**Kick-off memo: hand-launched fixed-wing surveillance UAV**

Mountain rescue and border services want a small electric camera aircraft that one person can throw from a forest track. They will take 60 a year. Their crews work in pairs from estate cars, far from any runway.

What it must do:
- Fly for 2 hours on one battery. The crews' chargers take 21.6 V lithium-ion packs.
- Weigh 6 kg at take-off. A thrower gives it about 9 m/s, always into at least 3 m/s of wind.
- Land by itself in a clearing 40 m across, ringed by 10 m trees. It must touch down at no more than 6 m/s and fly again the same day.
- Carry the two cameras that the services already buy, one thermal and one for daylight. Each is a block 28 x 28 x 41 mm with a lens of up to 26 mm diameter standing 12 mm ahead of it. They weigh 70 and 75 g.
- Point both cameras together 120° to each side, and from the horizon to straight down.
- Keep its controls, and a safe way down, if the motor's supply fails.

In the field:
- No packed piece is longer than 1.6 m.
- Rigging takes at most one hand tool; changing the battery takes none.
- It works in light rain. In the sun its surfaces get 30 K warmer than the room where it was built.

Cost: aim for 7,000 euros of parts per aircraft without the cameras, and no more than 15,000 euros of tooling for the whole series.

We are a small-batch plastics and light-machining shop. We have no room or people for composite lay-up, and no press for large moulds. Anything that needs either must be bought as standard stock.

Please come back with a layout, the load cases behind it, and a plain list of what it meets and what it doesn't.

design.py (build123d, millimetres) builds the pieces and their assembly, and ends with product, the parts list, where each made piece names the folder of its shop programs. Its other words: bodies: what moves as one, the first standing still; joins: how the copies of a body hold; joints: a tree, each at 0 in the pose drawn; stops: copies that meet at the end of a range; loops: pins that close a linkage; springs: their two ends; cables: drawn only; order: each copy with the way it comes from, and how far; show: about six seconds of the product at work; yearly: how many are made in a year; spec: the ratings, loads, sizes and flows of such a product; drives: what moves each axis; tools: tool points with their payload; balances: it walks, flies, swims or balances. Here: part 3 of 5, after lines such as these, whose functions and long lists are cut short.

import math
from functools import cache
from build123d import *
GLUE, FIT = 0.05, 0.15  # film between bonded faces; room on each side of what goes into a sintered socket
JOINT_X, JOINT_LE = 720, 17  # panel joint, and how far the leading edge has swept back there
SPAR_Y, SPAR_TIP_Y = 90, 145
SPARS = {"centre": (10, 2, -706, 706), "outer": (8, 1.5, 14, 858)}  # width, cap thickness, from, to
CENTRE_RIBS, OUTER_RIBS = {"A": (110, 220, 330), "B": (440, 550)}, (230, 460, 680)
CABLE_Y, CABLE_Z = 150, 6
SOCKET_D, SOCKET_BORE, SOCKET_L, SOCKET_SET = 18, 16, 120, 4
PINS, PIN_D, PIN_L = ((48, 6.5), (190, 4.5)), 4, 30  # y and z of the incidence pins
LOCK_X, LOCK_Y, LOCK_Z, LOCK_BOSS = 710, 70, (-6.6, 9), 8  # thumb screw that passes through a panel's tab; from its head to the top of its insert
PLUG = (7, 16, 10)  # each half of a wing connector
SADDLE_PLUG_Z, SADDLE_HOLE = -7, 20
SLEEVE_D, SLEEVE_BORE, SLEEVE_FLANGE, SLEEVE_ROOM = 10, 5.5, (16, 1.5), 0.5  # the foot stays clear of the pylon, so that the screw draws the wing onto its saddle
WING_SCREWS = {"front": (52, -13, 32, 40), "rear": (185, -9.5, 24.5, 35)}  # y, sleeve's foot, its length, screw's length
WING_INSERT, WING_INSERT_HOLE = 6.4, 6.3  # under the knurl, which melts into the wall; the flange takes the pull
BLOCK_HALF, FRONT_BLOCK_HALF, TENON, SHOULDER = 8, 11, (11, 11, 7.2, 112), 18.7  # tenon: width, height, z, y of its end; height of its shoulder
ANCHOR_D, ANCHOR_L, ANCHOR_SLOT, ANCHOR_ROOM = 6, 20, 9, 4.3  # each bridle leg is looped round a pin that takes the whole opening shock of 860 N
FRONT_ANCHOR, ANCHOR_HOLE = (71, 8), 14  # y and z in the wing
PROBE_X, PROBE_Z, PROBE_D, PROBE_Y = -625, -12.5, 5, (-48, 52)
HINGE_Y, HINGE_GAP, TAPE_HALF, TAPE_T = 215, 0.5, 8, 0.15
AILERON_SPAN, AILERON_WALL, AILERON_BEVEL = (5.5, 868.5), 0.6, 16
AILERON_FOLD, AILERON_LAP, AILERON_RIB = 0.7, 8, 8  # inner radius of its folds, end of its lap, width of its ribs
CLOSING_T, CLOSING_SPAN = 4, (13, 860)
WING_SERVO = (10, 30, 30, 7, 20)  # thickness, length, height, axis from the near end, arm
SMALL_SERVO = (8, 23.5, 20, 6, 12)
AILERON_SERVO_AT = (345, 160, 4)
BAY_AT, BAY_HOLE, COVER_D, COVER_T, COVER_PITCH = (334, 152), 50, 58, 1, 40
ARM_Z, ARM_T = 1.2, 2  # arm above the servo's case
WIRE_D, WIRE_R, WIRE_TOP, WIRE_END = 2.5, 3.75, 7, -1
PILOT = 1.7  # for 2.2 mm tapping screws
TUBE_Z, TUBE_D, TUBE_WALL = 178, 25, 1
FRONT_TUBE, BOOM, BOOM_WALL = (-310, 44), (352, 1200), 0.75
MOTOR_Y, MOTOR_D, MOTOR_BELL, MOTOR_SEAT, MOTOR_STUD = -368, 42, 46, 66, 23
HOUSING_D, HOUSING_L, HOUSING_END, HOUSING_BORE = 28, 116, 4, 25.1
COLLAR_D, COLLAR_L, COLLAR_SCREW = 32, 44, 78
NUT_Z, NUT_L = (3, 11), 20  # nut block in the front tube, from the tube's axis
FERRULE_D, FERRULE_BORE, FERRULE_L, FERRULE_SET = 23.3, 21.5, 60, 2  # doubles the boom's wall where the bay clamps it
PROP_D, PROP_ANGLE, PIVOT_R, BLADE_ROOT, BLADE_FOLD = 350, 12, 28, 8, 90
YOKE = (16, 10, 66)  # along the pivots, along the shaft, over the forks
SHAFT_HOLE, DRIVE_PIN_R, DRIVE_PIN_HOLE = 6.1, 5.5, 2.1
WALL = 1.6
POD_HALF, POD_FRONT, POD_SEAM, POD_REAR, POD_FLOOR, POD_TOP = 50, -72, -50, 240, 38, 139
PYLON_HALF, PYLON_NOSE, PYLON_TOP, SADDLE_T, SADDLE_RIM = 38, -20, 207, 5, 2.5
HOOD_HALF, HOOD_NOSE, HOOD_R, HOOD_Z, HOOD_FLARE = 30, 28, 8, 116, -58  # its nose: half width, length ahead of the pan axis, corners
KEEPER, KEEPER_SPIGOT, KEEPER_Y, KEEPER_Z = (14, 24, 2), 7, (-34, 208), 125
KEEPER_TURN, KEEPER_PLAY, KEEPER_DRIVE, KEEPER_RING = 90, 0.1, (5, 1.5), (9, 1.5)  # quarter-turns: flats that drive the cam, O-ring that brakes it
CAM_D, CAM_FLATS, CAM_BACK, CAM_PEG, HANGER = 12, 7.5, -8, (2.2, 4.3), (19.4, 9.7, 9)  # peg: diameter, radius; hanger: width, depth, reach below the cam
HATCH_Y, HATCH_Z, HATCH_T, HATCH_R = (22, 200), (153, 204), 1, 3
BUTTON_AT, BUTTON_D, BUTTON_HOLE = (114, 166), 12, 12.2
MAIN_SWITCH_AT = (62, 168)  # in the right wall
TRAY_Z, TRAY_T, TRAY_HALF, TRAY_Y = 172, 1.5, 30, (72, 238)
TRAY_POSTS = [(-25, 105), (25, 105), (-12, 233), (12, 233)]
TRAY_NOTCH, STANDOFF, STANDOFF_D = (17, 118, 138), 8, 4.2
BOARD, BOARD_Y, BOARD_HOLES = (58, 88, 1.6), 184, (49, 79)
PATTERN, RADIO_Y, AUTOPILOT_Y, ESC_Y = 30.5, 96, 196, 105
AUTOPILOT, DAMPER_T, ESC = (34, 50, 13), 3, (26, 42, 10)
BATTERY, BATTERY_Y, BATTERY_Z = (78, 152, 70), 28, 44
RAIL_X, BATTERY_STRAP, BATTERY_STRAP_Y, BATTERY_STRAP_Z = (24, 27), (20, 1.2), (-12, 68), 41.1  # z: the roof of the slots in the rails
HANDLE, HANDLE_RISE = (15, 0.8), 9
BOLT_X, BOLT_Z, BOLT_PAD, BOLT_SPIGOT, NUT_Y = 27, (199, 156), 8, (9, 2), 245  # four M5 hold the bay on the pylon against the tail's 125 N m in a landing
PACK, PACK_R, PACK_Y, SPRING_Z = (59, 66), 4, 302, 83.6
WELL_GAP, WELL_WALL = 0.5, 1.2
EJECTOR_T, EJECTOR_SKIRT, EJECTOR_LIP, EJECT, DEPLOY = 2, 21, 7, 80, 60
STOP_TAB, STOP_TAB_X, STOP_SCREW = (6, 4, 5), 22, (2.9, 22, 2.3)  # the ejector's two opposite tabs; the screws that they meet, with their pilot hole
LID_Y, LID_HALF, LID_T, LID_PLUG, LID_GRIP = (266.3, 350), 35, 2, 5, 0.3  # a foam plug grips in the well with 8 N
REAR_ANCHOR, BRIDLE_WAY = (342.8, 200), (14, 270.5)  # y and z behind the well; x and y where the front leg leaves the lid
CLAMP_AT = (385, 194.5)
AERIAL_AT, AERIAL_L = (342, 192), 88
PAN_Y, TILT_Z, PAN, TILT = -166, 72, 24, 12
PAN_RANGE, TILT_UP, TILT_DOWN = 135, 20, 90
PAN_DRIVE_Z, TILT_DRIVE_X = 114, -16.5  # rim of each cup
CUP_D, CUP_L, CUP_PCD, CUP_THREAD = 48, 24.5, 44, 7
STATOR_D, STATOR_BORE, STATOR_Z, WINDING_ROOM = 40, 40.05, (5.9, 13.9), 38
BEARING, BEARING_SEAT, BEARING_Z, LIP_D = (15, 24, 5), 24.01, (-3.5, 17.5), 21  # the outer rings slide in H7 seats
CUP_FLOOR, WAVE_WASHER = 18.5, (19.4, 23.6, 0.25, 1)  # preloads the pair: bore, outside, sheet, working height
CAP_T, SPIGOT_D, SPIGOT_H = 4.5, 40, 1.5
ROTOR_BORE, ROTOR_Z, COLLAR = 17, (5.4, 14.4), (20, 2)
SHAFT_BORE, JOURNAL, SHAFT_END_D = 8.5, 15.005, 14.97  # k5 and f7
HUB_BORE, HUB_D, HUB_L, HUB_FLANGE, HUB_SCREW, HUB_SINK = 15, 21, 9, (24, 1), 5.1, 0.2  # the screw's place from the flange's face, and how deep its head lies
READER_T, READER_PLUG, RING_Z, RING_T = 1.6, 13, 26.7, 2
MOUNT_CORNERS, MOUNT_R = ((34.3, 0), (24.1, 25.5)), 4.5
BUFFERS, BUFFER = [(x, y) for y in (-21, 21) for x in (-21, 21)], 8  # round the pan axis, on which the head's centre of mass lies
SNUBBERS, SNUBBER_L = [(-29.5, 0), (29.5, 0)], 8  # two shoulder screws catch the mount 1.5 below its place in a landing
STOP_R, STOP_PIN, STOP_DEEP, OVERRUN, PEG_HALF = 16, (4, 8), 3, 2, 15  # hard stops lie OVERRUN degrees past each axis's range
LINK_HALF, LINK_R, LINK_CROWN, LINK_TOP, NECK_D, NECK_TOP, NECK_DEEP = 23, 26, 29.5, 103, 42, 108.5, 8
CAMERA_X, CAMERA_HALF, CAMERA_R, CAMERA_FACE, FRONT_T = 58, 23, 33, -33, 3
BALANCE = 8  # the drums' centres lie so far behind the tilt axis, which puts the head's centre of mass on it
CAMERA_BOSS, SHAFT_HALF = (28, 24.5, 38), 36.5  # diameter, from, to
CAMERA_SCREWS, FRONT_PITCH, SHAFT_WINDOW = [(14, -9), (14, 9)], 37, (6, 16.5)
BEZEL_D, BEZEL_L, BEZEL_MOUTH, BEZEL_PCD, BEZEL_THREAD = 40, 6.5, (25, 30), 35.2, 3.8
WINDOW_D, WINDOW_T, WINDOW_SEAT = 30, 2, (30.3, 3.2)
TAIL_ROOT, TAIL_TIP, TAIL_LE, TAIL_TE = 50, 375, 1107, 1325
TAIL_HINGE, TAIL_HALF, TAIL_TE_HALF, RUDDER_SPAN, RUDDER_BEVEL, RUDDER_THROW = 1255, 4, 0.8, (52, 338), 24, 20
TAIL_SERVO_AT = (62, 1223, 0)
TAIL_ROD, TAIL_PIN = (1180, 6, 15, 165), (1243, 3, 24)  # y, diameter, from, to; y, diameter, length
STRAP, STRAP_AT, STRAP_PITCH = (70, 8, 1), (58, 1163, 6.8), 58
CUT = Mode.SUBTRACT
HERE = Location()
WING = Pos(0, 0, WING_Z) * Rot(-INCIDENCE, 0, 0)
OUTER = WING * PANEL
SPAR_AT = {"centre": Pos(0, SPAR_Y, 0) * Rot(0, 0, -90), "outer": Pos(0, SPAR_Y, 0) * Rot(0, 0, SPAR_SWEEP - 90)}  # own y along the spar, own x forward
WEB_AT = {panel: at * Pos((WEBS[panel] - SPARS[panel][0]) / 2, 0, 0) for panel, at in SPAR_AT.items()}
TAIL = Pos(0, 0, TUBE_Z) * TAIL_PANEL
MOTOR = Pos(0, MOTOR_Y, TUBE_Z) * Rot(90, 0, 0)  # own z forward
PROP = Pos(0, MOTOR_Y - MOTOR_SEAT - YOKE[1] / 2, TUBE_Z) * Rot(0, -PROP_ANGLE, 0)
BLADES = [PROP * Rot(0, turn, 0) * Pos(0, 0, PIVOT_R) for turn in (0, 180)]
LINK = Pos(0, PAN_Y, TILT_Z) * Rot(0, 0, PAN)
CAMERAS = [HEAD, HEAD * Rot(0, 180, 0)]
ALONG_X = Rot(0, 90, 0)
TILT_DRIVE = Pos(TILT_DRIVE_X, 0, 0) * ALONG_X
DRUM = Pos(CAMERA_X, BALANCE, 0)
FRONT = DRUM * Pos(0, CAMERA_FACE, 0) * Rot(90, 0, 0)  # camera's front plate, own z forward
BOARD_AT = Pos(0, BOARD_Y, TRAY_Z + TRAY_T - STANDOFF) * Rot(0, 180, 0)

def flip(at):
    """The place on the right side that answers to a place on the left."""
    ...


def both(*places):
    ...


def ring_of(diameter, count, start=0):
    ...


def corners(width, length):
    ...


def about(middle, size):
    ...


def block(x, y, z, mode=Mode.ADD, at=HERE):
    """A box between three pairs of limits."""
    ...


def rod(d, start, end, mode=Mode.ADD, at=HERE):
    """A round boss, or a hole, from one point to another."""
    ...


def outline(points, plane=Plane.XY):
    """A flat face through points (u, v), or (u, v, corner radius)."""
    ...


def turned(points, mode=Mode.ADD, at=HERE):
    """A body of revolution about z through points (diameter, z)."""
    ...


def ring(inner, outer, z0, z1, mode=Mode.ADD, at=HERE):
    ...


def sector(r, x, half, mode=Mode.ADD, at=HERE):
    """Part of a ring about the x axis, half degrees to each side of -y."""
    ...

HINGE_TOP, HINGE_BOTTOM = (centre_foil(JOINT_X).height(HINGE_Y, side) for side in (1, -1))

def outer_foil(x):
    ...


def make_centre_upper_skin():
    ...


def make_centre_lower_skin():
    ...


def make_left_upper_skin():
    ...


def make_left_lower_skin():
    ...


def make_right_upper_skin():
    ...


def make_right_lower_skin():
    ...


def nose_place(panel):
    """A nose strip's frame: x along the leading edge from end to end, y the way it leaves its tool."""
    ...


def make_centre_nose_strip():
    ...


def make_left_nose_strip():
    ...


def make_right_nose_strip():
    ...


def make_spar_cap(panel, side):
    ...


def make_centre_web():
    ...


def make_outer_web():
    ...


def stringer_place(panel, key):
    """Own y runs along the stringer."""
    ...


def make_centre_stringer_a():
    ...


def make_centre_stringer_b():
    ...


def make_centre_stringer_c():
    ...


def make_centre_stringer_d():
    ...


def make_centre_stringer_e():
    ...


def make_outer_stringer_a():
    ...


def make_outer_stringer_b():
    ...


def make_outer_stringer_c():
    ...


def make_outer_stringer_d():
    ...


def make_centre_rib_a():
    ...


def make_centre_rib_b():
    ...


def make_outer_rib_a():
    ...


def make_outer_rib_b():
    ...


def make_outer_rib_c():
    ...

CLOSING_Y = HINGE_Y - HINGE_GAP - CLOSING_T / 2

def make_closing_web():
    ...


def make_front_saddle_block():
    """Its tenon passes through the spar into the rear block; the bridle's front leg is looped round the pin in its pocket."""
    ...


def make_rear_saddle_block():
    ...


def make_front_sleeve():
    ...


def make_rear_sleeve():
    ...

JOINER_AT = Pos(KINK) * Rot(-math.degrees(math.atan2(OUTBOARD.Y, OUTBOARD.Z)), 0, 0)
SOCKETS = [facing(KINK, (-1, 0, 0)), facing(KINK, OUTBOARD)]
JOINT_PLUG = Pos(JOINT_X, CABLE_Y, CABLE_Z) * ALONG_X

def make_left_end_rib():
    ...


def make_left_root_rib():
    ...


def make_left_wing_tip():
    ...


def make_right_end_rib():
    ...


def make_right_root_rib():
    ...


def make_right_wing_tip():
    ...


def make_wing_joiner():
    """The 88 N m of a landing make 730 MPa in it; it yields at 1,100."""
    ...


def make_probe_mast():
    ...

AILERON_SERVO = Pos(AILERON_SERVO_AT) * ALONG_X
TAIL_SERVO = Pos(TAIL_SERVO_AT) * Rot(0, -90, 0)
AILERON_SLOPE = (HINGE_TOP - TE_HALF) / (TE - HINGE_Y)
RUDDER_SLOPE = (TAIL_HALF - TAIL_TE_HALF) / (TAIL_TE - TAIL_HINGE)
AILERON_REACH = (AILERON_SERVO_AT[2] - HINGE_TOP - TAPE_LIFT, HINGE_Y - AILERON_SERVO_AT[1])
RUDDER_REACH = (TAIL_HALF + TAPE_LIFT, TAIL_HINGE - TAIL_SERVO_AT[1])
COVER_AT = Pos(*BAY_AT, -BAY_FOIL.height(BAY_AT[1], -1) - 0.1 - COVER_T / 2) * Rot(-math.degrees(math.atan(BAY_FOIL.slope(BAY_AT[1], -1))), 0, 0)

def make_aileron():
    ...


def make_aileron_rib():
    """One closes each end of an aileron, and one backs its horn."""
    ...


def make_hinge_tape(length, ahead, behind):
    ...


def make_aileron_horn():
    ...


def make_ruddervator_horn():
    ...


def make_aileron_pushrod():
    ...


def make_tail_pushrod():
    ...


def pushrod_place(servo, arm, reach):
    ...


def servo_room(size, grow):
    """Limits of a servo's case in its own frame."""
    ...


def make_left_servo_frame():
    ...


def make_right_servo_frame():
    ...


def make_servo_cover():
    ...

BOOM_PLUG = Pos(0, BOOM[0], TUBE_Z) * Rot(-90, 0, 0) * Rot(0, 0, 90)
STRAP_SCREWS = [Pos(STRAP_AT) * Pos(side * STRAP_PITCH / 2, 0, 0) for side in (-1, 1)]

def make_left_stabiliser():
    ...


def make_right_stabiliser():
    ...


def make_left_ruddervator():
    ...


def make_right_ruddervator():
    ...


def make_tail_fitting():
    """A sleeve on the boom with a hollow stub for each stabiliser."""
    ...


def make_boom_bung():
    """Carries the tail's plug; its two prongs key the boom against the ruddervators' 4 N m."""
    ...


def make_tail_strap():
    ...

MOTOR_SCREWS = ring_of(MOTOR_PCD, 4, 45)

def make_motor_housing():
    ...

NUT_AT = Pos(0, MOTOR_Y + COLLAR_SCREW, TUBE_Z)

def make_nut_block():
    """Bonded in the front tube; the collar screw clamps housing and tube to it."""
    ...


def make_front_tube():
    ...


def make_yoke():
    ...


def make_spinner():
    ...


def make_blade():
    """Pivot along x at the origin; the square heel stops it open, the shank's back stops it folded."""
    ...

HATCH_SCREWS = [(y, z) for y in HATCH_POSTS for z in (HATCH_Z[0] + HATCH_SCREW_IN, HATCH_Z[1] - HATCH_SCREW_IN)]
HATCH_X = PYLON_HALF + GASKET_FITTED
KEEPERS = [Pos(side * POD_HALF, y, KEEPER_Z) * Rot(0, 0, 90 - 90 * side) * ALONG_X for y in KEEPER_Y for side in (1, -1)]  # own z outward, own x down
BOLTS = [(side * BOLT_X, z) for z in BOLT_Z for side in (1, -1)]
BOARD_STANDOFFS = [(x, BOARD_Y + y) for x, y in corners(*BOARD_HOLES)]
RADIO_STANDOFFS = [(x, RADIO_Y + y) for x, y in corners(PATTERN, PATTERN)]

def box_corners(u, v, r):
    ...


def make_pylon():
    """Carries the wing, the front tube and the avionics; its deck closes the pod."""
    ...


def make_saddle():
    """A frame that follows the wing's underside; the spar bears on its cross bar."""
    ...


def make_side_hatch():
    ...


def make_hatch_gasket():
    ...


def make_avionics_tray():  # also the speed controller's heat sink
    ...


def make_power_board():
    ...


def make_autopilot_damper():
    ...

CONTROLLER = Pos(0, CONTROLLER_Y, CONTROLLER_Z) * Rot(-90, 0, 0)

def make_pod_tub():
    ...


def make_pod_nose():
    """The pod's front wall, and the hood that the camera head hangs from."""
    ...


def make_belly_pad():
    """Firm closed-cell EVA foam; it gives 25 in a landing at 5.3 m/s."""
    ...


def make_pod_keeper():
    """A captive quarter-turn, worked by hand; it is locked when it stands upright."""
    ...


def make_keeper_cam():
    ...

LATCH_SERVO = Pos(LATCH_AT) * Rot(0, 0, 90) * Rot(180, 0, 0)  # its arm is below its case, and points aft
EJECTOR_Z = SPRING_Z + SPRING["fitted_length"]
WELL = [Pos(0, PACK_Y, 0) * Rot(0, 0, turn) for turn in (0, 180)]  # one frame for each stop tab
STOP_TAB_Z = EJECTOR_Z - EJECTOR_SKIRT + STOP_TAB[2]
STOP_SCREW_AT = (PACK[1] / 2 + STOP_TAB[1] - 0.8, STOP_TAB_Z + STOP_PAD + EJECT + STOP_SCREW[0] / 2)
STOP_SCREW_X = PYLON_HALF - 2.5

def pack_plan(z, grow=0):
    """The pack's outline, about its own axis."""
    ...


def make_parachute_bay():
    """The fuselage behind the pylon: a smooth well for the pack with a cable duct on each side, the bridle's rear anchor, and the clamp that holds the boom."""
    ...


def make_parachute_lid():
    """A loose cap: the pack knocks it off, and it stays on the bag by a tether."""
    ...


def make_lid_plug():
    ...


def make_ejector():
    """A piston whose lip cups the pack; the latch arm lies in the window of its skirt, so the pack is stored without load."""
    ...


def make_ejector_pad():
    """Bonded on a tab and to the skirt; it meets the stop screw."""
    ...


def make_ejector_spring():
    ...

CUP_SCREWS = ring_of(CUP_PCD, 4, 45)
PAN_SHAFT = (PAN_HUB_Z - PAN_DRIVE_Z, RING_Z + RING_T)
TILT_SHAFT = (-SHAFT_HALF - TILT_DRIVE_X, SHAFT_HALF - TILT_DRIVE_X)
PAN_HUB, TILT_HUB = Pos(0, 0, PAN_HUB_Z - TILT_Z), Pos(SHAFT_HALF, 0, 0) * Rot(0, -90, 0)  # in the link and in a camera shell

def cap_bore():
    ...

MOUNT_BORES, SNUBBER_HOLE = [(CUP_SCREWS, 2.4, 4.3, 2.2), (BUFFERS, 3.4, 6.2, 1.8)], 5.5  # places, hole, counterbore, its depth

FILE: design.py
def make_gimbal_mount():
    ear, corner = MOUNT_CORNERS
    with BuildPart() as part:
        with BuildSketch():
            add(outline([(side * x, side * y, MOUNT_R) for side in (1, -1) for x, y in ((corner[0], -corner[1]), ear, corner)]))
            with Locations(*SNUBBERS):
                Circle(SNUBBER_HOLE / 2, mode=CUT)
        extrude(amount=-CAP_T)
        rod(SPIGOT_D, (0, 0, 0), (0, 0, SPIGOT_H))
        turned([(0, SPIGOT_H), *cap_bore(), (0, -CAP_T)], CUT)
        for places, hole, bore, depth in MOUNT_BORES:
            for x, y in places:
                rod(hole, (x, y, -CAP_T), (x, y, 1), CUT)
                rod(bore, (x, y, -CAP_T), (x, y, depth - CAP_T), CUT)
        rod(STOP_PIN[0] + 2 * GLUE, (0, -STOP_R, -CAP_T), (0, -STOP_R, SPIGOT_H), CUT)
    return part.part


def shaft_profile(start, end):
    """Journals, the rotor's seat with its collar, and ends that are eased to pass the bearings."""
    low, high = BEARING_Z[0] + BEARING[2], BEARING_Z[1]
    seat, collar, top = ROTOR_BORE - 0.03, COLLAR[0], ROTOR_Z[1] + COLLAR[1]
    return [(SHAFT_END_D - 0.8, start), (SHAFT_END_D, start + 0.4), (SHAFT_END_D, BEARING_Z[0] - 1), (JOURNAL, BEARING_Z[0] - 0.5), (JOURNAL, low), (seat, low), (seat, ROTOR_Z[1]),
            (collar, ROTOR_Z[1]), (collar, top), (seat, top), (seat, high), (JOURNAL, high), (JOURNAL, high + BEARING[2] + 0.5), (SHAFT_END_D, high + BEARING[2] + 1),
            (SHAFT_END_D, end - 0.4), (SHAFT_END_D - 0.8, end)]


PAN_SHAFT_TAPS = [PAN_SHAFT[0] + HUB_SCREW]
TILT_SHAFT_TAPS = [TILT_SHAFT[0] + HUB_SCREW, TILT_SHAFT[1] - HUB_SCREW]
TILT_WINDOW_Z = SHAFT_WINDOW[1] - TILT_DRIVE_X


def gimbal_shaft(ends, taps, window=None):
    with BuildPart() as part:
        turned([(SHAFT_BORE, ends[0]), *shaft_profile(*ends), (SHAFT_BORE, ends[1])])
        for z in taps:
            rod(3, (0, 0, z), (0, 10, z), CUT)
        if window:
            rod(SHAFT_WINDOW[0], (0, 0, window), (-10, 0, window), CUT)
    return part.part


def make_pan_shaft():
    return gimbal_shaft(PAN_SHAFT, PAN_SHAFT_TAPS)


def make_tilt_shaft():
    return gimbal_shaft(TILT_SHAFT, TILT_SHAFT_TAPS, TILT_WINDOW_Z)


HUB_COUNTERSINK = 6.72 + 2 * HUB_SINK  # ISO 10642 M3
CROSS = Pos(0, HUB_D / 2 - HUB_SINK, HUB_SCREW) * Rot(-90, 0, 0)


def hub_outside():
    flange, thick = HUB_FLANGE
    return [(HUB_D - 0.6, HUB_L), (HUB_D, HUB_L - 0.3), (HUB_D, thick), (flange, thick), (flange, 0)]


def make_shaft_hub():
    """Bonded in the link and in each camera shell, the two cameras together in a boresight jig. Its countersunk screw centres in it and clocks the shaft without play."""
    with BuildPart() as part:
        turned([*hub_outside(), (HUB_BORE, 0), (HUB_BORE, HUB_L - 0.4), (HUB_BORE + 0.8, HUB_L)])
        turned([(0, -5), (3.2, -5), (3.2, -1.76), (HUB_COUNTERSINK + 2, HUB_SINK + 1), (0, HUB_SINK + 1)], CUT, CROSS)
    return part.part


def hub_seat(at):
    """A bore with a shoulder for the hub's flange, and a way to its screw."""
    flange, thick = HUB_FLANGE
    turned([(0, -2), (flange + 2 * FIT, -2), (flange + 2 * FIT, thick), (HUB_D + 2 * FIT, thick), (HUB_D + 2 * FIT, HUB_L + 0.2), (0, HUB_L + 0.2)], CUT, at)
    rod(7, (0, 0, -2), (0, 0, 4.5), CUT, at * CROSS)


def link_plan(half_only=False):
    """The link's crowned section, flat at its two cheeks."""
    w, r = LINK_HALF, LINK_R
    front = Edge.make_three_point_arc((-w, -r, 0), (0, -LINK_CROWN, 0), (w, -r, 0))
    back = Edge.make_line((w, 0, 0), (-w, 0, 0)) if half_only else Edge.make_three_point_arc((w, r, 0), (0, LINK_CROWN, 0), (-w, r, 0))
    return Face(Wire([front, Edge.make_line(front @ 1, back @ 0), back, Edge.make_line(back @ 1, front @ 0)]))


LINK_ROOM = NECK_TOP - NECK_DEEP - TILT_Z  # top of the room over the tilt drive
COVER_SCREWS, REBATE = [(y, LINK_ROOM - 2.8) for y in (-21.3, 21.3)], 0.8


def link_opening(grow=0):
    r = CUP_D / 2 + 0.1 + grow
    sides = Wire.make_polygon([(0, r, 0), (0, r, LINK_ROOM + grow), (0, -r, LINK_ROOM + grow), (0, -r, 0)], close=False)
    return Face(Wire([*sides.edges(), Edge.make_three_point_arc((0, -r, 0), (0, 0, -r), (0, r, 0))]))


def make_gimbal_link():
    """Hangs on the pan shaft and holds the tilt drive; the origin is where the two axes meet."""
    top, neck, cheek = LINK_TOP - TILT_Z, NECK_TOP - TILT_Z, TILT_DRIVE_X - CAP_T
    with BuildPart() as part:
        revolve(link_plan(True), Axis.X, 180)
        extrude(link_plan(), top, (0, 0, 1))
        turned([(0, top), (NECK_D + 2, top), (NECK_D, neck), (0, neck)])
        extrude(link_opening().moved(Pos(cheek, 0, 0)), 50, (1, 0, 0), mode=CUT)
        for y, z in COVER_SCREWS:
            block((LINK_HALF - 9, LINK_HALF), about(y * 1.01, 6), about(z + 0.2, 6))
            rod(PILOT, (LINK_HALF, y, z), (LINK_HALF - 8, y, z), CUT)
        extrude(link_opening(REBATE).moved(Pos(LINK_HALF - WALL, 0, 0)), 5, (1, 0, 0), mode=CUT)
        # hard stops, which keep the leads from winding up: a groove for the mount's pin, and a peg for the camera's boss
        with BuildSketch(Plane.XY.offset(neck)):
            SlotArc(Edge.make_circle(STOP_R, Plane.XY, -90 - PAN_RANGE - OVERRUN, -90 + PAN_RANGE + OVERRUN), STOP_PIN[0] + 0.8)
        extrude(amount=-STOP_DEEP, mode=CUT)
        sector((8.5, 12.5), (1 - LINK_HALF, 0.4 - CAMERA_BOSS[1] - STOP_DEEP), PEG_HALF, at=Rot((TILT_DOWN - TILT_UP) / 2, 0, 0))
        rod(SHAFT_END_D + 1.1, (-30, 0, 0), (0, 0, 0), CUT)
        for x, y in CUP_SCREWS:
            rod(2.4, (x, y, 0), (x, y, -10), CUT, TILT_DRIVE)
        hub_seat(PAN_HUB)
        rod(7, (0, 0, 0), (0, 0, 25), CUT, PAN_HUB * CROSS)
        block((-3.5, 3.5), (0, 30), (HUB_SCREW, HUB_L), CUT, PAN_HUB)
    return part.part


def make_link_cover():
    with BuildPart() as part:
        extrude(link_opening(REBATE - 0.2).moved(Pos(LINK_HALF, 0, 0)), WALL, (-1, 0, 0))
        rod(SHAFT_END_D + 1.1, (0, 0, 0), (30, 0, 0), CUT)
        for y, z in COVER_SCREWS:
            rod(2.5, (0, y, z), (30, y, z), CUT)
    return part.part


def camera_profile(x, inset=0):
    r, half, face = CAMERA_R - inset, CAMERA_HALF - inset, CAMERA_FACE + inset
    y = -math.sqrt(r * r - half * half)
    front = Wire.make_polygon([(x, y, half), (x, face, half), (x, face, -half), (x, y, -half)], close=False)
    return Face(Wire([*front.edges(), Edge.make_three_point_arc((x, y, -half), (x, r, 0), (x, y, half))])).moved(Pos(0, BALANCE, 0))


MODULE_HALF = 14  # half the width of a camera module


def make_camera_shell():
    """A drum on the tilt shaft's end, open to the front."""
    inner, (boss_d, boss_x, boss_end) = CAMERA_X - CAMERA_HALF, CAMERA_BOSS
    with BuildPart() as part:
        extrude(camera_profile(inner), 2 * CAMERA_HALF, (1, 0, 0))
        fillet([e for k in (0, -1) for e in part.faces().sort_by(Axis.X)[k].edges() if e.center().Y > CAMERA_FACE + BALANCE + 1], 3)
        extrude(camera_profile(inner + WALL, WALL + 0.4), 2 * (CAMERA_HALF - WALL), (1, 0, 0), mode=CUT)
        extrude(outline(box_corners(about(0, 41), about(0, 41), 3)).moved(FRONT * Pos(0, 0, 1)), 5, (0, 1, 0), mode=CUT)
        for x, y in corners(FRONT_PITCH, FRONT_PITCH):
            block((x - math.copysign(2.7, x), x * 1.16), (y - math.copysign(2.7, y), y * 1.16), (0, -9), at=FRONT)
            rod(PILOT, (x, y, 1), (x, y, -7.5), CUT, FRONT)
        rod(boss_d, (boss_x, 0, 0), (boss_end, 0, 0))
        rod(SHAFT_END_D + 1.1, (20, 0, 0), (boss_end, 0, 0), CUT)
        hub_seat(TILT_HUB)
        sector((5, boss_d), (boss_x - 1, boss_x + STOP_DEEP), (TILT_UP + TILT_DOWN) / 2 + OVERRUN + PEG_HALF, CUT)  # its ends meet the link's peg
        for y, z in CAMERA_SCREWS:
            rod(7, (1 - CAMERA_HALF, y, z), (-MODULE_HALF, y, z), at=DRUM)
            rod(2.4, (-1 - CAMERA_HALF, y, z), (0, y, z), CUT, DRUM)
            rod(4.4, (-1 - CAMERA_HALF, y, z), (4 - CAMERA_HALF, y, z), CUT, DRUM)
    return part.part


BEZEL_SCREWS = ring_of(BEZEL_PCD, 4)


def make_camera_front():
    with BuildPart() as part:
        with BuildSketch():
            RectangleRounded(2 * CAMERA_HALF, 2 * CAMERA_HALF, 3)
            Circle(BEZEL_MOUTH[0] / 2, mode=CUT)
            with Locations(*corners(FRONT_PITCH, FRONT_PITCH), *BEZEL_SCREWS):
                Circle(1.2, mode=CUT)
        extrude(amount=FRONT_T)
        chamfer(part.faces().sort_by(Axis.Z)[-1].outer_wire().edges(), 0.8)
    return part.part


def bezel_bore():
    (seat, deep), (throat, mouth) = WINDOW_SEAT, BEZEL_MOUTH
    return [(seat + 0.6, 0), (seat, 0.3), (seat, deep), (throat, deep), (throat, BEZEL_L - (mouth - throat) / 2), (mouth, BEZEL_L)]


def make_bezel():
    with BuildPart() as part:
        turned([*bezel_bore(), (BEZEL_D - 2, BEZEL_L), (BEZEL_D, BEZEL_L - 1), (BEZEL_D, 0)])
        for x, y in BEZEL_SCREWS:
            rod(2, (x, y, 0), (x, y, BEZEL_THREAD), CUT)
            rod(1.6, (x, y, 0), (x, y, BEZEL_THREAD + 1), CUT)
    return part.part


# ---------------------------------------------------------------- bought parts
HEADS = {("ISO4762", 2): (3.8, 2, 1.5), ("ISO4762", 3): (5.5, 3, 2.5), ("ISO4762", 5): (8.5, 5, 4), ("ISO7380", 3): (5.7, 1.65, 2)}  # diameter, height, key


def make_screw(standard, d, length):
    head, high, key = HEADS[standard, d]
    crown = [(head, 0.25), (head - 0.5, 0.66), (head * 0.55, high)] if standard == "ISO7380" else [(head, high - 0.1 * d), (head - 0.2 * d, high)]
    with BuildPart() as part:
        turned([(0, -length), (0.76 * d, -length), (d, 0.12 * d - length), (d, 0), (head, 0), *crown, (0, high)])
        with BuildSketch(Plane.XY.offset(high)):
            RegularPolygon(key / 2, 6, major_radius=False)
        extrude(amount=-0.55 * high, mode=CUT)
    return part.part


def make_countersunk_screw(length):
    with BuildPart() as part:
        turned([(0, -length), (2.4, -length), (3, 0.3 - length), (3, -1.86), (6.72, 0), (0, 0)])
        with BuildSketch():
            RegularPolygon(1, 6, major_radius=False)
        extrude(amount=-1.3, mode=CUT)
    return part.part


def make_tapping_screw(length, d=2.2):
    head, high = {2.2: (4.2, 1.83), 2.9: (5.5, 2.41)}[d]
    with BuildPart() as part:
        turned([(0, -length), (0.2 * d, -length), (d, 0.8 * d - length), (d, 0), (head, 0), (head, 0.58 * high), (0.66 * head, high), (0, high)])
        block((-1, 1), (-0.25, 0.25), (high / 2, high), CUT)
        block((-0.25, 0.25), (-1, 1), (high / 2, high), CUT)
    return part.part


def make_lock_screw():
    """A low knurled thumb screw, M3 x 16."""
    with BuildPart() as part:
        turned([(0, -16), (2.4, -16), (3, -15.7), (3, 0), (11.4, 0), (12, 0.3), (12, 2.2), (11.4, 2.5), (0, 2.5)])
        with Locations((0, 0, 1.25)), PolarLocations(6, 24):
            Box(0.5, 0.5, 3, rotation=(0, 0, 45), mode=CUT)
    return part.part


def make_thumb_screw(length):
    with BuildPart() as part:
        turned([(0, -length), (4, -length), (5, 0.5 - length), (5, 0), (10, 0), (10, 7.5), (19, 7.5), (20, 8), (20, 11), (19, 11.5), (0, 11.5)])
        with Locations((0, 0, 9.5)), PolarLocations(10, 30):
            Box(0.8, 0.8, 4, rotation=(0, 0, 45), mode=CUT)
    return part.part


def make_shoulder_screw():
    """The shoulder lies above z = 0, M3 below it."""
    with BuildPart() as part:
        turned([(0, -7), (2.4, -7), (3, -6.7), (3, -1.5), (2.2, -1.5), (2.2, 0), (4, 0), (4, SNUBBER_L), (7, SNUBBER_L), (7, SNUBBER_L + 2.7), (6.4, SNUBBER_L + 3), (0, SNUBBER_L + 3)])
        with BuildSketch(Plane.XY.offset(SNUBBER_L + 3)):
            RegularPolygon(1, 6, major_radius=False)
        extrude(amount=-1.5, mode=CUT)
    return part.part


def make_bay_nut():
    with BuildPart() as part:
        with BuildSketch():
            RegularPolygon(4, 6, major_radius=False)
        extrude(amount=4.7)
        turned([(5, 0), (8, 0), (9.4, 0.5), (9.4, 4.2), (8, 4.7), (5, 4.7)], Mode.INTERSECT)
    return part.part


def make_wing_insert():
    """Melted in from below, so that the wing's pull seats its flange."""
    with BuildPart() as part:
        turned([(5, 0), (WING_INSERT, 0), (WING_INSERT, -8), (8, -8), (8, -9), (5, -9)])
    return part.part


def make_lock_nut():
    with BuildPart() as part:
        with BuildSketch():
            RegularPolygon(2.75, 6, major_radius=False)
        extrude(amount=2.4)
        turned([(0, 2.4), (5.2, 2.4), (4.4, 4), (0, 4)])
        rod(3, (0, 0, 0), (0, 0, 4), CUT)
    return part.part


def make_tube(inner, outer, z0, z1):
    """Inserts, standoffs, washers, keepers, windows and lengths of carbon tube."""
    with BuildPart() as part:
        ring(inner, outer, z0, z1)
    return part.part


def make_dowel(d, length):
    with BuildPart() as part:
        turned([(0, 0), (0.8 * d, 0), (d, d / 10), (d, length - d / 10), (0.8 * d, length), (0, length)])
    return part.part


def make_bush(hole, length):
    """A collared sleeve that keeps leads off the edge of a hole."""
    with BuildPart() as part:
        turned([(hole - 0.8, 0.5), (hole + 0.8, 0.5), (hole + 0.8, 0), (hole - GLUE, 0), (hole - GLUE, -length), (hole - 0.8, -length)])
    return part.part


def make_o_ring(bore, cord):
    with BuildPart() as part:
        Torus((bore + cord) / 2, cord / 2)
    return part.part


def make_wave_washer():
    bore, outside, sheet, high = WAVE_WASHER
    wave, turns = (high - sheet) / 2, [math.radians(10 * k) for k in range(36)]
    rims = [Edge.make_spline([(d / 2 * math.cos(a), d / 2 * math.sin(a), wave + wave * math.cos(3 * a)) for a in turns], periodic=True) for d in (bore, outside)]
    with BuildPart() as part:
        extrude(Face.make_surface_from_curves(*rims), sheet, (0, 0, 1))
    return part.part


def band(inside, outside, width):
    """A closed strap between two half outlines, as (x, z) from the bottom up."""
    with BuildPart() as part:
        for half, mode in ((outside, Mode.ADD), (inside, CUT)):
            extrude(outline(half + [(-x, *rest) for x, *rest in half[::-1]], Plane.XZ), width / 2, both=True, mode=mode)
    return part.part


def make_battery_strap():
    """It passes under the tub's rails and over the pack."""
    (width, t), x, top = BATTERY_STRAP, BATTERY[0] / 2, BATTERY_Z + BATTERY[2]
    inside = [(RAIL_X[1], BATTERY_STRAP_Z), (x, BATTERY_Z), (x, top)]
    return band(inside, [(RAIL_X[1] + 0.1, BATTERY_STRAP_Z - t), (x + t, BATTERY_Z - t + 0.2, t), (x + t, top + t, t)], width)


def make_battery_handle():
    """A sewn loop round the pack, by which it is lifted out."""
    (width, t), x, top = HANDLE, BATTERY[0] / 2, BATTERY_Z + BATTERY[2]
    inside = [(x, BATTERY_Z), (x, top), (x / 2, top + HANDLE_RISE, 20)]
    return band(inside, [(x + t, BATTERY_Z - t, t), (x + t, top + 0.5, t), (x / 2 + 0.2, top + HANDLE_RISE + t, 20 + t)], width)


def make_parachute():
    """The packed bag; its foot stands in the ejector's lip."""
    foot = EJECTOR_LIP + 0.5
    with BuildPart() as part:
        extrude(pack_plan(0, -WELL_WALL - 0.2), foot, (0, 0, 1))
        extrude(pack_plan(foot), PYLON_TOP - LID_PLUG - EJECTOR_Z - EJECTOR_T - foot, (0, 0, 1))
    return part.part


def make_bearing_outer():
    """With its shields, and its row of balls as a ridge."""
    _, outer, width = BEARING
    with BuildPart() as part:
        turned([(18, 0.3), (LIP_D, 0.3), (LIP_D, 0), (outer - 0.6, 0), (outer, 0.3), (outer, width - 0.3), (outer - 0.6, width), (LIP_D, width), (LIP_D, width - 0.3), (18, width - 0.3),
                (18, width / 2 + 0.8), (17, width / 2), (18, width / 2 - 0.8)])
    return part.part


def make_bearing_inner():
    bore, _, width = BEARING
    with BuildPart() as part:
        add(make_seated_ring(bore, 17.9, 0, width))
        turned([(17.9, width / 2 + 0.8), (16.9, width / 2), (17.9, width / 2 - 0.8)], CUT)  # raceway
    return part.part


def make_seated_ring(inner, outer, z0, z1):
    """A bearing's inner ring, or a motor's rotor: its bore is chamfered to clear a shoulder."""
    with BuildPart() as part:
        turned([(inner + 0.6, z0), (outer, z0), (outer, z1), (inner + 0.6, z1), (inner, z1 - 0.3), (inner, z0 + 0.3)])
    return part.part

def make_stator():
    z0, z1 = STATOR_Z
    with BuildPart() as part:
        turned([(25.5, z0), (STATOR_D, z0), (STATOR_D, z1 - 0.3), (STATOR_D - 0.6, z1), (25.5, z1)])
        ring(27, 37, z0 - 3.6, z1 + 3.6)  # end windings
    return part.part


def make_encoder_reader():
    with BuildPart() as part:
        ring(17, 28, CUP_L, CUP_L + READER_T)
        block(about(-READER_PLUG, 1.2), (-2.5, 2.5), (CUP_L + READER_T, CUP_L + READER_T + 1.5))  # its socket
    return part.part


def make_buffer():
    with BuildPart() as part:
        turned([(3, 0), (BUFFER, 0), (BUFFER, BUFFER), (3, BUFFER), (3, BUFFER + 6), (0, BUFFER + 6), (0, 4), (3, 4)])
    return part.part


def make_camera_module(lens):
    """Looks along -y; the origin is the centre of its drum."""
    with BuildPart() as part:
        block(about(0, 2 * MODULE_HALF), (-19, 22), about(0, 2 * MODULE_HALF))
        chamfer(part.edges().filter_by(Axis.Y), 1.5)
        turned([(0, 19), (lens, 19), (lens, 31), (lens - 4, 31), (lens - 5, 30), (0, 30.6)], at=Rot(90, 0, 0))
        for y, z in CAMERA_SCREWS:
            rod(2, (-MODULE_HALF, y, z), (4 - MODULE_HALF, y, z), CUT)
    return part.part


def make_motor_stator():
    with BuildPart() as part:
        ring(6.2, 36, 0, 5)
        ring(6.2, 14, 5, MOTOR_BELL - 5)
        ring(14, 35, 10, MOTOR_BELL - 7)
        with Locations((0, 0, MOTOR_BELL / 2 + 1.5)), PolarLocations(15, 12):
            Box(8, 1.4, MOTOR_BELL - 17, mode=CUT)  # between the coils
        for x, y in MOTOR_SCREWS:
            rod(3, (x, y, 0), (x, y, 5), CUT)
    return part.part


def make_motor_bell():
    with BuildPart() as part:
        turned([(35.6, 5.5), (MOTOR_D, 5.5), (MOTOR_D, MOTOR_BELL - 3), (MOTOR_D - 6, MOTOR_BELL), (22, MOTOR_BELL), (15, MOTOR_BELL + 6), (15, MOTOR_SEAT), (6, MOTOR_SEAT),
                (6, MOTOR_SEAT + MOTOR_STUD), (0, MOTOR_SEAT + MOTOR_STUD), (0, 1), (6, 1), (6, MOTOR_BELL - 4.8), (35.6, MOTOR_BELL - 4.8)])
        for x, y in ring_of(28, 6, 30):
            rod(6.5, (x, y, MOTOR_BELL - 6), (x, y, MOTOR_BELL + 3), CUT)  # cooling holes
        ring(MOTOR_D - 1, MOTOR_D + 1, 24, 26, CUT)
        rod(2, (0, DRIVE_PIN_R, MOTOR_SEAT), (0, DRIVE_PIN_R, MOTOR_SEAT + 4))
    return part.part


def make_servo_case(size):
    with BuildPart() as part:
        block(*servo_room(size, 0))
        rod(4.1, (0, 0, 0), (0, 0, -3), CUT)
    return part.part


def make_servo_arm(size):
    """The output shaft with its arm, which points along y."""
    arm = size[4]
    with BuildPart() as part:
        with BuildSketch(Plane.XY.offset(ARM_Z)):
            with Locations((0, arm / 2)):
                SlotCenterToCenter(arm, 6, rotation=90)
            with Locations((0, arm)):
                Circle(WIRE_D / 2 + 0.05, mode=CUT)
        extrude(amount=ARM_T)
        rod(4, (0, 0, -2.9), (0, 0, ARM_Z))
    return part.part


def make_connector(side):
    """The plug (side 1) stands above the mating plane, the socket (side -1) below it."""
    thick, wide, long = PLUG
    with BuildPart() as part:
        block(about(0, thick), about(0, wide), (0, side * long))
        grow = 0.1 * (side < 0)
        keyed = [(-2 - grow, -6 - grow), (2 + grow, -6 - grow), (2 + grow, 4.5 + grow), (0.5 + grow, 6 + grow), (-0.5 - grow, 6 + grow), (-2 - grow, 4.5 + grow)]
        extrude(outline(keyed), 5 + grow, (0, 0, -1), mode=CUT if side < 0 else Mode.ADD)
    return part.part


def make_case(size, sockets=()):
    """A cased unit that stands on z = 0, with sockets (x, y, z limits) let into it."""
    with BuildPart() as part:
        with BuildSketch():
            RectangleRounded(*size[:2], 2)
        extrude(amount=size[2])
        for socket in sockets:
            block(*socket, CUT)
    return part.part


def make_stack_board():
    """A bought board on the 30.5 mm pattern, with its shield and two sockets."""
    with BuildPart() as part:
        with BuildSketch():
            RectangleRounded(38, 38, 3)
            with Locations(*corners(PATTERN, PATTERN)):
                Circle(1.6, mode=CUT)
        extrude(amount=1.6)
        block((-11, 11), (-11, 11), (1.6, 8))
        for side in (-1, 1):
            block((-9, 9), (side * 14, side * 19), (1.6, 6))
    return part.part


def make_push_switch():
    with BuildPart() as part:
        turned([(0, -17), (9.5, -17), (9.5, -6), (BUTTON_D, -6), (BUTTON_D, 0), (14, 0), (14, 1), (9, 1.5), (9, 3), (0, 3.4)])
    return part.part


def make_button_nut():
    with BuildPart() as part:
        with BuildSketch():
            RegularPolygon(7, 6, major_radius=False)
            Circle(BUTTON_D / 2, mode=CUT)
        extrude(amount=-2)
    return part.part


def make_aerial():
    with BuildPart() as part:
        turned([(0, -5.5), (6, -5.5), (6, 0), (8, 0), (8, 7), (3.5, 12), (3, AERIAL_L - 13), (7, AERIAL_L - 11), (7, AERIAL_L - 1), (5, AERIAL_L), (0, AERIAL_L)])
    return part.part


def make_air_probe():
    length = PROBE_Y[1] - PROBE_Y[0]
    with BuildPart() as part:
        turned([(1.6, 0), (PROBE_D, 0), (PROBE_D, length - 5), (2.6, length), (1.6, length)])
    return part.part


def make_window():
    with BuildPart() as part:
        rod(WINDOW_D, (0, 0, FRONT_T), (0, 0, FRONT_T + WINDOW_T))
    return part.part


# ---------------------------------------------------------------- where things sit
def on_wing(at):
    return both(WING * at)


def on_panel(at):
    return both(OUTER * at)


def mirrored(at, turn):
    """Both places of a piece that is its own mirror image only after a half turn."""
    return [at, flip(at) * turn]


ARM_OUT = Rot(0, 0, -90)
AILERON_SERVOS, TAIL_SERVOS = on_panel(AILERON_SERVO), both(TAIL * TAIL_SERVO)
AILERON_RODS = on_panel(pushrod_place(AILERON_SERVO, WING_SERVO[4], AILERON_REACH))
TAIL_RODS = both(TAIL * pushrod_place(TAIL_SERVO, SMALL_SERVO[4], RUDDER_REACH))
AILERON_MID, RUDDER_TAPE = sum(AILERON_SPAN) / 2, (TAIL_SERVO_AT[0] + 7, RUDDER_SPAN[1])
HATCH_AT = Location(Plane.YZ.offset(HATCH_X))
AERIAL = Pos(PYLON_HALF, *AERIAL_AT) * ALONG_X
CONNECTORS = [WING * Pos(0, CABLE_Y, SADDLE_PLUG_Z), *on_wing(JOINT_PLUG)]
AIRSPEED, AIRSPEED_AT = (20, 30, 8), WING * Pos(-BLOCK_HALF - 11, SPAR_Y + SPARS["centre"][0] / 2 + 15 + GLUE, 3)
RECEIVER, RECEIVER_AT = (26, 26, 8), WING * Pos(BLOCK_HALF + 13 + GLUE, SPAR_Y + SPARS["centre"][0] / 2 + 13 + GLUE, 3)
TRAY_TOP = TRAY_Z + TRAY_T
STANDBY, STANDBY_AT = (17, 18, 45), Pos(-25.5, 22 - GLUE, 158)  # bonded to the front tube's bulkhead, beside its socket
FORWARD, DOWN = Rot(90, 0, 0), Rot(180, 0, 0)
SNUBBER_SEATS = [Pos(x, PAN_Y + y, HOOD_Z) * DOWN for x, y in SNUBBERS]
HUBS = [LINK * PAN_HUB, *(at * TILT_HUB for at in CAMERAS)]
MAIN_SWITCH = Pos(-PYLON_HALF, *MAIN_SWITCH_AT) * Rot(0, -90, 0)
BOLT_SEATS = [Pos(x, POD_REAR - BOLT_PAD, z) * FORWARD for x, z in BOLTS]
HORN_X = AILERON_SERVO_AT[0] + ARM_Z + ARM_T / 2
AILERON_RIBS = (AILERON_SPAN[0] + AILERON_RIB / 2, HORN_X, AILERON_SPAN[1] - AILERON_RIB / 2)


def copies(piece, places):
    return [at * piece for at in places]


if __name__ == "__main__":
    tapping, insert = make_tapping_screw(6.5), make_tube(3, 4, -4, 0)
    outer_spars, centre_spar = on_panel(SPAR_AT["outer"]), WING * SPAR_AT["centre"]
    assembly = Compound(children=[
        # wing centre
        WING * make_centre_upper_skin(),  # Centre upper skin-1
        WING * make_centre_lower_skin(),  # Centre lower skin-1
        WING * WEB_AT["centre"] * make_centre_web(),  # Centre web-1
        centre_spar * make_spar_cap("centre", 1),  # Centre upper cap-1
        centre_spar * make_spar_cap("centre", -1),  # Centre lower cap-1
        WING * nose_place("centre") * make_centre_nose_strip(),  # Centre nose strip-1
        *copies(make_centre_stringer_a(), on_wing(stringer_place("centre", "A"))),  # Centre stringer A
        *copies(make_centre_stringer_b(), on_wing(stringer_place("centre", "B"))),  # Centre stringer B
        *copies(make_centre_stringer_c(), on_wing(stringer_place("centre", "C"))),  # Centre stringer C
        *copies(make_centre_stringer_d(), on_wing(stringer_place("centre", "D"))),  # Centre stringer D
        *copies(make_centre_stringer_e(), on_wing(stringer_place("centre", "E"))),  # Centre stringer E
        *copies(make_centre_rib_a(), both(*(WING * Pos(x, 0, 0) for x in CENTRE_RIBS["A"]))),  # Centre rib A
        *copies(make_centre_rib_b(), both(*(WING * Pos(x, 0, 0) for x in CENTRE_RIBS["B"]))),  # Centre rib B
        WING * make_front_saddle_block(),  # Front saddle block-1
        WING * make_rear_saddle_block(),  # Rear saddle block-1
        WING * Pos(0, *WING_SCREWS["front"][:2]) * make_front_sleeve(),  # Front sleeve-1
        WING * Pos(0, *WING_SCREWS["rear"][:2]) * make_rear_sleeve(),  # Rear sleeve-1
        WING * Pos(0, WING_SCREWS["front"][0], sum(WING_SCREWS["front"][1:3])) * make_thumb_screw(WING_SCREWS["front"][3]),  # Front wing screw-1
        WING * Pos(0, WING_SCREWS["rear"][0], sum(WING_SCREWS["rear"][1:3])) * make_thumb_screw(WING_SCREWS["rear"][3]),  # Rear wing screw-1
        WING * make_left_end_rib(),  # Left end rib-1
        WING * make_right_end_rib(),  # Right end rib-1
        *copies(make_tube(SOCKET_BORE, SOCKET_D, SOCKET_SET, SOCKET_SET + SOCKET_L), both(*(WING * at for at in SOCKETS))),  # Joiner socket
        *copies(make_lock_screw(), on_wing(Pos(LOCK_X, LOCK_Y, LOCK_Z[0]) * DOWN)),  # Panel lock screw
        *copies(insert, on_wing(Pos(LOCK_X, LOCK_Y, LOCK_Z[1]))),  # Panel lock insert
        *copies(make_connector(1), CONNECTORS),  # Wing plug
        *copies(make_connector(-1), CONNECTORS),  # Wing socket
        WING * Pos(PROBE_X, 0, 0) * make_probe_mast(),  # Probe mast-1
        WING * Pos(PROBE_X, PROBE_Y[1], PROBE_Z) * FORWARD * make_air_probe(),  # Air probe-1
        AIRSPEED_AT * make_case(AIRSPEED),  # Airspeed sensor-1
        RECEIVER_AT * make_case(RECEIVER),  # Satellite receiver-1
        # outer panels
        OUTER * make_left_upper_skin(),  # Left upper skin-1
        OUTER * make_left_lower_skin(),  # Left lower skin-1
        flip(OUTER) * make_right_upper_skin(),  # Right upper skin-1
        flip(OUTER) * make_right_lower_skin(),  # Right lower skin-1
        *copies(make_outer_web(), on_panel(WEB_AT["outer"])),  # Outer web
        *copies(make_spar_cap("outer", 1), outer_spars),  # Outer upper cap
        *copies(make_spar_cap("outer", -1), outer_spars),  # Outer lower cap
        OUTER * nose_place("outer") * make_left_nose_strip(),  # Left nose strip-1
        flip(OUTER * nose_place("outer")) * make_right_nose_strip(),  # Right nose strip-1
        *copies(make_outer_stringer_a(), on_panel(stringer_place("outer", "A"))),  # Outer stringer A
        *copies(make_outer_stringer_b(), on_panel(stringer_place("outer", "B"))),  # Outer stringer B
        *copies(make_outer_stringer_c(), on_panel(stringer_place("outer", "C"))),  # Outer stringer C
        *copies(make_outer_stringer_d(), on_panel(stringer_place("outer", "D"))),  # Outer stringer D
        *copies(make_outer_rib_a(), on_panel(Pos(OUTER_RIBS[0], 0, 0))),  # Outer rib A
        *copies(make_outer_rib_b(), on_panel(Pos(OUTER_RIBS[1], 0, 0))),  # Outer rib B
        *copies(make_outer_rib_c(), on_panel(Pos(OUTER_RIBS[2], 0, 0))),  # Outer rib C
        *copies(make_closing_web(), on_panel(Pos(sum(CLOSING_SPAN) / 2, CLOSING_Y, 0))),  # Closing web
        OUTER * make_left_root_rib(),  # Left root rib-1
        flip(OUTER) * make_right_root_rib(),  # Right root rib-1
        OUTER * make_left_wing_tip(),  # Left wing tip-1
        flip(OUTER) * make_right_wing_tip(),  # Right wing tip-1
        *copies(make_wing_joiner(), mirrored(WING * JOINER_AT, Rot(0, 0, 180))),  # Wing joiner
        *copies(make_dowel(PIN_D, PIN_L), both(*(WING * Pos(JOINT_X - PIN_L / 2, y, z) * ALONG_X for y, z in PINS))),  # Incidence pin
        *copies(make_aileron(), on_panel(Pos(AILERON_MID, HINGE_Y, 0))),  # Aileron
        *copies(make_aileron_rib(), [at for side in zip(*(on_panel(Pos(x, HINGE_Y, 0)) for x in AILERON_RIBS)) for at in side]),  # Aileron rib
        *copies(make_hinge_tape(AILERON_SPAN[1] - AILERON_SPAN[0], -outer_foil(0).slope(HINGE_Y, 1), AILERON_SLOPE), on_panel(Pos(AILERON_MID, HINGE_Y, HINGE_TOP))),  # Aileron hinge tape
        *copies(make_aileron_horn(), on_panel(Pos(HORN_X, HINGE_Y, 0))),  # Aileron horn
        OUTER * make_left_servo_frame(),  # Left servo frame-1
        flip(OUTER) * make_right_servo_frame(),  # Right servo frame-1
        *copies(make_servo_case(WING_SERVO), AILERON_SERVOS),  # Aileron servo
        *copies(make_servo_arm(WING_SERVO), on_panel(AILERON_SERVO * ARM_OUT)),  # Aileron servo arm
        *copies(make_servo_cover(), mirrored(OUTER * COVER_AT, Rot(0, 180, 0))),  # Servo cover
        *copies(tapping, both(*(OUTER * COVER_AT * Pos(0, side * COVER_PITCH / 2, -COVER_T / 2) * DOWN for side in (-1, 1)))),  # Servo cover screw
        *copies(make_aileron_pushrod(), AILERON_RODS),  # Aileron pushrod
        *copies(make_tube(WIRE_D - 0.04, 6, 0.2, 0.9), [at * Pos(0, y, 0) for rods, reach in ((AILERON_RODS, AILERON_REACH), (TAIL_RODS, RUDDER_REACH)) for at in rods for y in (0, math.hypot(*reach))]),  # Pushrod keeper
        # tail
        Pos(0, 0, TUBE_Z) * FORWARD * make_tube(TUBE_D - 2 * BOOM_WALL, TUBE_D, -BOOM[1], -BOOM[0]),  # Tail boom-1
        Pos(0, BOOM[0] + FERRULE_SET, TUBE_Z) * FORWARD * make_tube(FERRULE_BORE, FERRULE_D, -FERRULE_L, 0),  # Boom ferrule-1
        make_boom_bung(),  # Boom bung-1
        BOOM_PLUG * make_connector(1),  # Tail plug-1
        BOOM_PLUG * make_connector(-1),  # Tail socket-1
        Pos(0, 0, TUBE_Z) * make_tail_fitting(),  # Tail fitting-1
        TAIL * make_left_stabiliser(),  # Left stabiliser-1
        flip(TAIL) * make_right_stabiliser(),  # Right stabiliser-1
        TAIL * make_left_ruddervator(),  # Left ruddervator-1
        flip(TAIL) * make_right_ruddervator(),  # Right ruddervator-1
        *copies(make_dowel(TAIL_ROD[1], TAIL_ROD[3] - TAIL_ROD[2]), both(TAIL * Pos(TAIL_ROD[2], TAIL_ROD[0], 0) * ALONG_X)),  # Tail rod
        *copies(make_dowel(*TAIL_PIN[1:]), both(TAIL * Pos(TAIL_ROOT - TAIL_PIN[2] / 2, TAIL_PIN[0], 0) * ALONG_X)),  # Tail pin
        *copies(make_tail_strap(), both(TAIL * Pos(STRAP_AT))),  # Tail strap
        *copies(tapping, both(*(TAIL * at * Pos(0, 0, STRAP[2]) for at in STRAP_SCREWS))),  # Tail strap screw
        *copies(make_hinge_tape(RUDDER_TAPE[1] - RUDDER_TAPE[0], 0.055, RUDDER_SLOPE), both(TAIL * Pos(sum(RUDDER_TAPE) / 2, TAIL_HINGE, TAIL_HALF))),  # Tail hinge tape
        *copies(make_ruddervator_horn(), both(TAIL * Pos(TAIL_SERVO_AT[0] - ARM_Z - ARM_T / 2, TAIL_HINGE, 0))),  # Ruddervator horn
        *copies(make_servo_case(SMALL_SERVO), [*TAIL_SERVOS, LATCH_SERVO]),  # Small servo
        *copies(make_servo_arm(SMALL_SERVO), [*both(TAIL * TAIL_SERVO * ARM_OUT), LATCH_SERVO * ARM_OUT]),  # Small servo arm
        *copies(make_tail_pushrod(), TAIL_RODS),  # Tail pushrod
        # motor and propeller
        make_front_tube(),  # Front tube-1
        NUT_AT * make_nut_block(),  # Nut block-1
        NUT_AT * Pos(0, 0, NUT_Z[1]) * insert,  # Collar insert-1
        MOTOR * make_motor_housing(),  # Motor housing-1
        NUT_AT * Pos(0, 0, COLLAR_D / 2) * make_screw("ISO7380", 3, 10),  # Collar screw-1
        MOTOR * make_motor_stator(),  # Motor stator-1
        MOTOR * Rot(0, 0, PROP_ANGLE) * make_motor_bell(),  # Motor bell-1
        *copies(make_screw("ISO4762", 3, 8), [MOTOR * Pos(x, y, -HOUSING_END) * DOWN for x, y in MOTOR_SCREWS]),  # Motor screw
        PROP * make_yoke(),  # Yoke-1
        PROP * FORWARD * Pos(0, 0, YOKE[1] / 2) * make_tube(6.4, 12, 0, 1.6),  # Propeller washer-1
        PROP * FORWARD * Pos(0, 0, YOKE[1] / 2 + 1.6) * make_spinner(),  # Spinner-1
        *copies(make_blade(), BLADES),  # Blade
        *copies(make_screw("ISO4762", 3, 22), [at * Pos(YOKE[0] / 2, 0, 0) * ALONG_X for at in BLADES]),  # Blade pivot
        *copies(make_lock_nut(), [at * Pos(-YOKE[0] / 2, 0, 0) * Rot(0, -90, 0) for at in BLADES]),  # Blade nut
        # pylon and avionics
        make_pylon(),  # Pylon-1
        make_saddle(),  # Saddle-1
        *copies(make_wing_insert(), [WING * Pos(0, y, foot - SLEEVE_ROOM) for y, foot, *_ in WING_SCREWS.values()]),  # Wing insert
        *copies(insert, [*(Pos(x, y, TRAY_TOP) * DOWN for x, y in TRAY_POSTS), *(Pos(HATCH_X, y, z) * ALONG_X for y, z in HATCH_SCREWS)]),  # Pylon insert
        Location(Plane.YZ.offset(PYLON_HALF)) * make_hatch_gasket(),  # Hatch gasket-1
        HATCH_AT * make_side_hatch(),  # Side hatch-1
        *copies(make_screw("ISO7380", 3, 6), [HATCH_AT * Pos(y, z, HATCH_T) for y, z in HATCH_SCREWS]),  # Hatch screw
        HATCH_AT * Pos(*BUTTON_AT, HATCH_T) * make_push_switch(),  # Arming button-1
        MAIN_SWITCH * make_push_switch(),  # Main switch-1
        *copies(make_button_nut(), [HATCH_AT * Pos(*BUTTON_AT, 0), MAIN_SWITCH * Pos(0, 0, -WALL)]),  # Button nut
        Pos(0, 0, TRAY_Z) * make_avionics_tray(),  # Avionics tray-1
        *copies(make_screw("ISO7380", 3, 6), [Pos(x, y, TRAY_Z) * DOWN for x, y in TRAY_POSTS]),  # Tray screw
        *copies(make_tube(3, STANDOFF_D, 0, STANDOFF), [*(Pos(x, y, TRAY_TOP) * DOWN for x, y in BOARD_STANDOFFS), *(Pos(x, y, TRAY_Z) for x, y in RADIO_STANDOFFS)]),  # Standoff
        BOARD_AT * make_power_board(),  # Power board-1
        Pos(0, RADIO_Y, TRAY_Z + STANDOFF) * make_stack_board(),  # Radio-1
        CONTROLLER * make_stack_board(),  # Gimbal controller-1
        *copies(make_screw("ISO7380", 3, 6), [*(BOARD_AT * Pos(x, y, BOARD[2]) for x, y in corners(*BOARD_HOLES)), *(Pos(x, y, TRAY_Z + STANDOFF + 1.6) for x, y in RADIO_STANDOFFS), *(CONTROLLER * Pos(x, y, 1.6) for x, y in corners(PATTERN, PATTERN))]),  # Board screw
        Pos(0, AUTOPILOT_Y, TRAY_TOP) * make_autopilot_damper(),  # Autopilot damper-1
        Pos(0, AUTOPILOT_Y, TRAY_TOP + DAMPER_T) * make_case(AUTOPILOT, [((-12, 12), (-26, -22), (4, 9))]),  # Autopilot-1
        Pos(0, ESC_Y, TRAY_Z) * DOWN * make_case(ESC),  # Speed controller-1
        STANDBY_AT * make_case(STANDBY),  # Standby battery-1
        # parachute bay
        make_parachute_bay(),  # Parachute bay-1
        make_parachute_lid(),  # Parachute lid-1
        Pos(0, PACK_Y, PYLON_TOP - LID_PLUG) * make_lid_plug(),  # Lid plug-1
        *copies(make_screw("ISO4762", 5, 20), [at * Pos(0, 0, 1) for at in BOLT_SEATS]),  # Bay bolt
        *copies(make_tube(5.3, 10, 0, 1), [*BOLT_SEATS, *(Pos(x, NUT_Y - 1, z) * Rot(-90, 0, 0) for x, z in BOLTS)]),  # Bay washer
        *copies(make_bay_nut(), [Pos(x, NUT_Y, z) * Rot(-90, 0, 0) for x, z in BOLTS]),  # Bay nut
        Pos(0, PACK_Y, SPRING_Z) * make_ejector_spring(),  # Ejector spring-1
        Pos(0, PACK_Y, EJECTOR_Z) * make_ejector(),  # Ejector-1
        *copies(make_ejector_pad(), [at * Pos(STOP_TAB_X, PACK[1] / 2 + STOP_TAB[1], STOP_TAB_Z) * FORWARD for at in WELL]),  # Ejector pad
        *copies(make_tapping_screw(STOP_SCREW[1], STOP_SCREW[0]), [at * Pos(STOP_SCREW_X, *STOP_SCREW_AT) * ALONG_X for at in WELL]),  # Ejector stop screw
        Pos(0, PACK_Y, EJECTOR_Z + EJECTOR_T) * make_parachute(),  # Parachute-1
        *copies(make_dowel(ANCHOR_D, ANCHOR_L), [at * Pos(-ANCHOR_L / 2, *anchor) * ALONG_X for at, anchor in ((HERE, REAR_ANCHOR), (WING, FRONT_ANCHOR))]),  # Bridle pin
        Pos(7, *CLAMP_AT) * ALONG_X * make_screw("ISO4762", 3, 16),  # Boom clamp screw-1
        Pos(-8, *CLAMP_AT) * Rot(0, -90, 0) * insert,  # Boom clamp insert-1
        AERIAL * make_aerial(),  # Aerial-1
        # pod
        make_pod_tub(),  # Pod tub-1
        make_pod_nose(),  # Pod nose-1
        make_belly_pad(),  # Belly pad-1
        *copies(make_pod_keeper(), KEEPERS),  # Pod keeper
        *copies(make_countersunk_screw(10), [at * Pos(0, 0, KEEPER_PLAY + KEEPER[2]) for at in KEEPERS]),  # Keeper screw
        *copies(make_keeper_cam(), KEEPERS),  # Keeper cam
        *copies(insert, [at * Pos(0, 0, CAM_BACK) * DOWN for at in KEEPERS]),  # Keeper insert
        *copies(make_o_ring(*KEEPER_RING), [at * Pos(0, 0, 0.4 * KEEPER_RING[1]) for at in KEEPERS]),  # Keeper friction ring
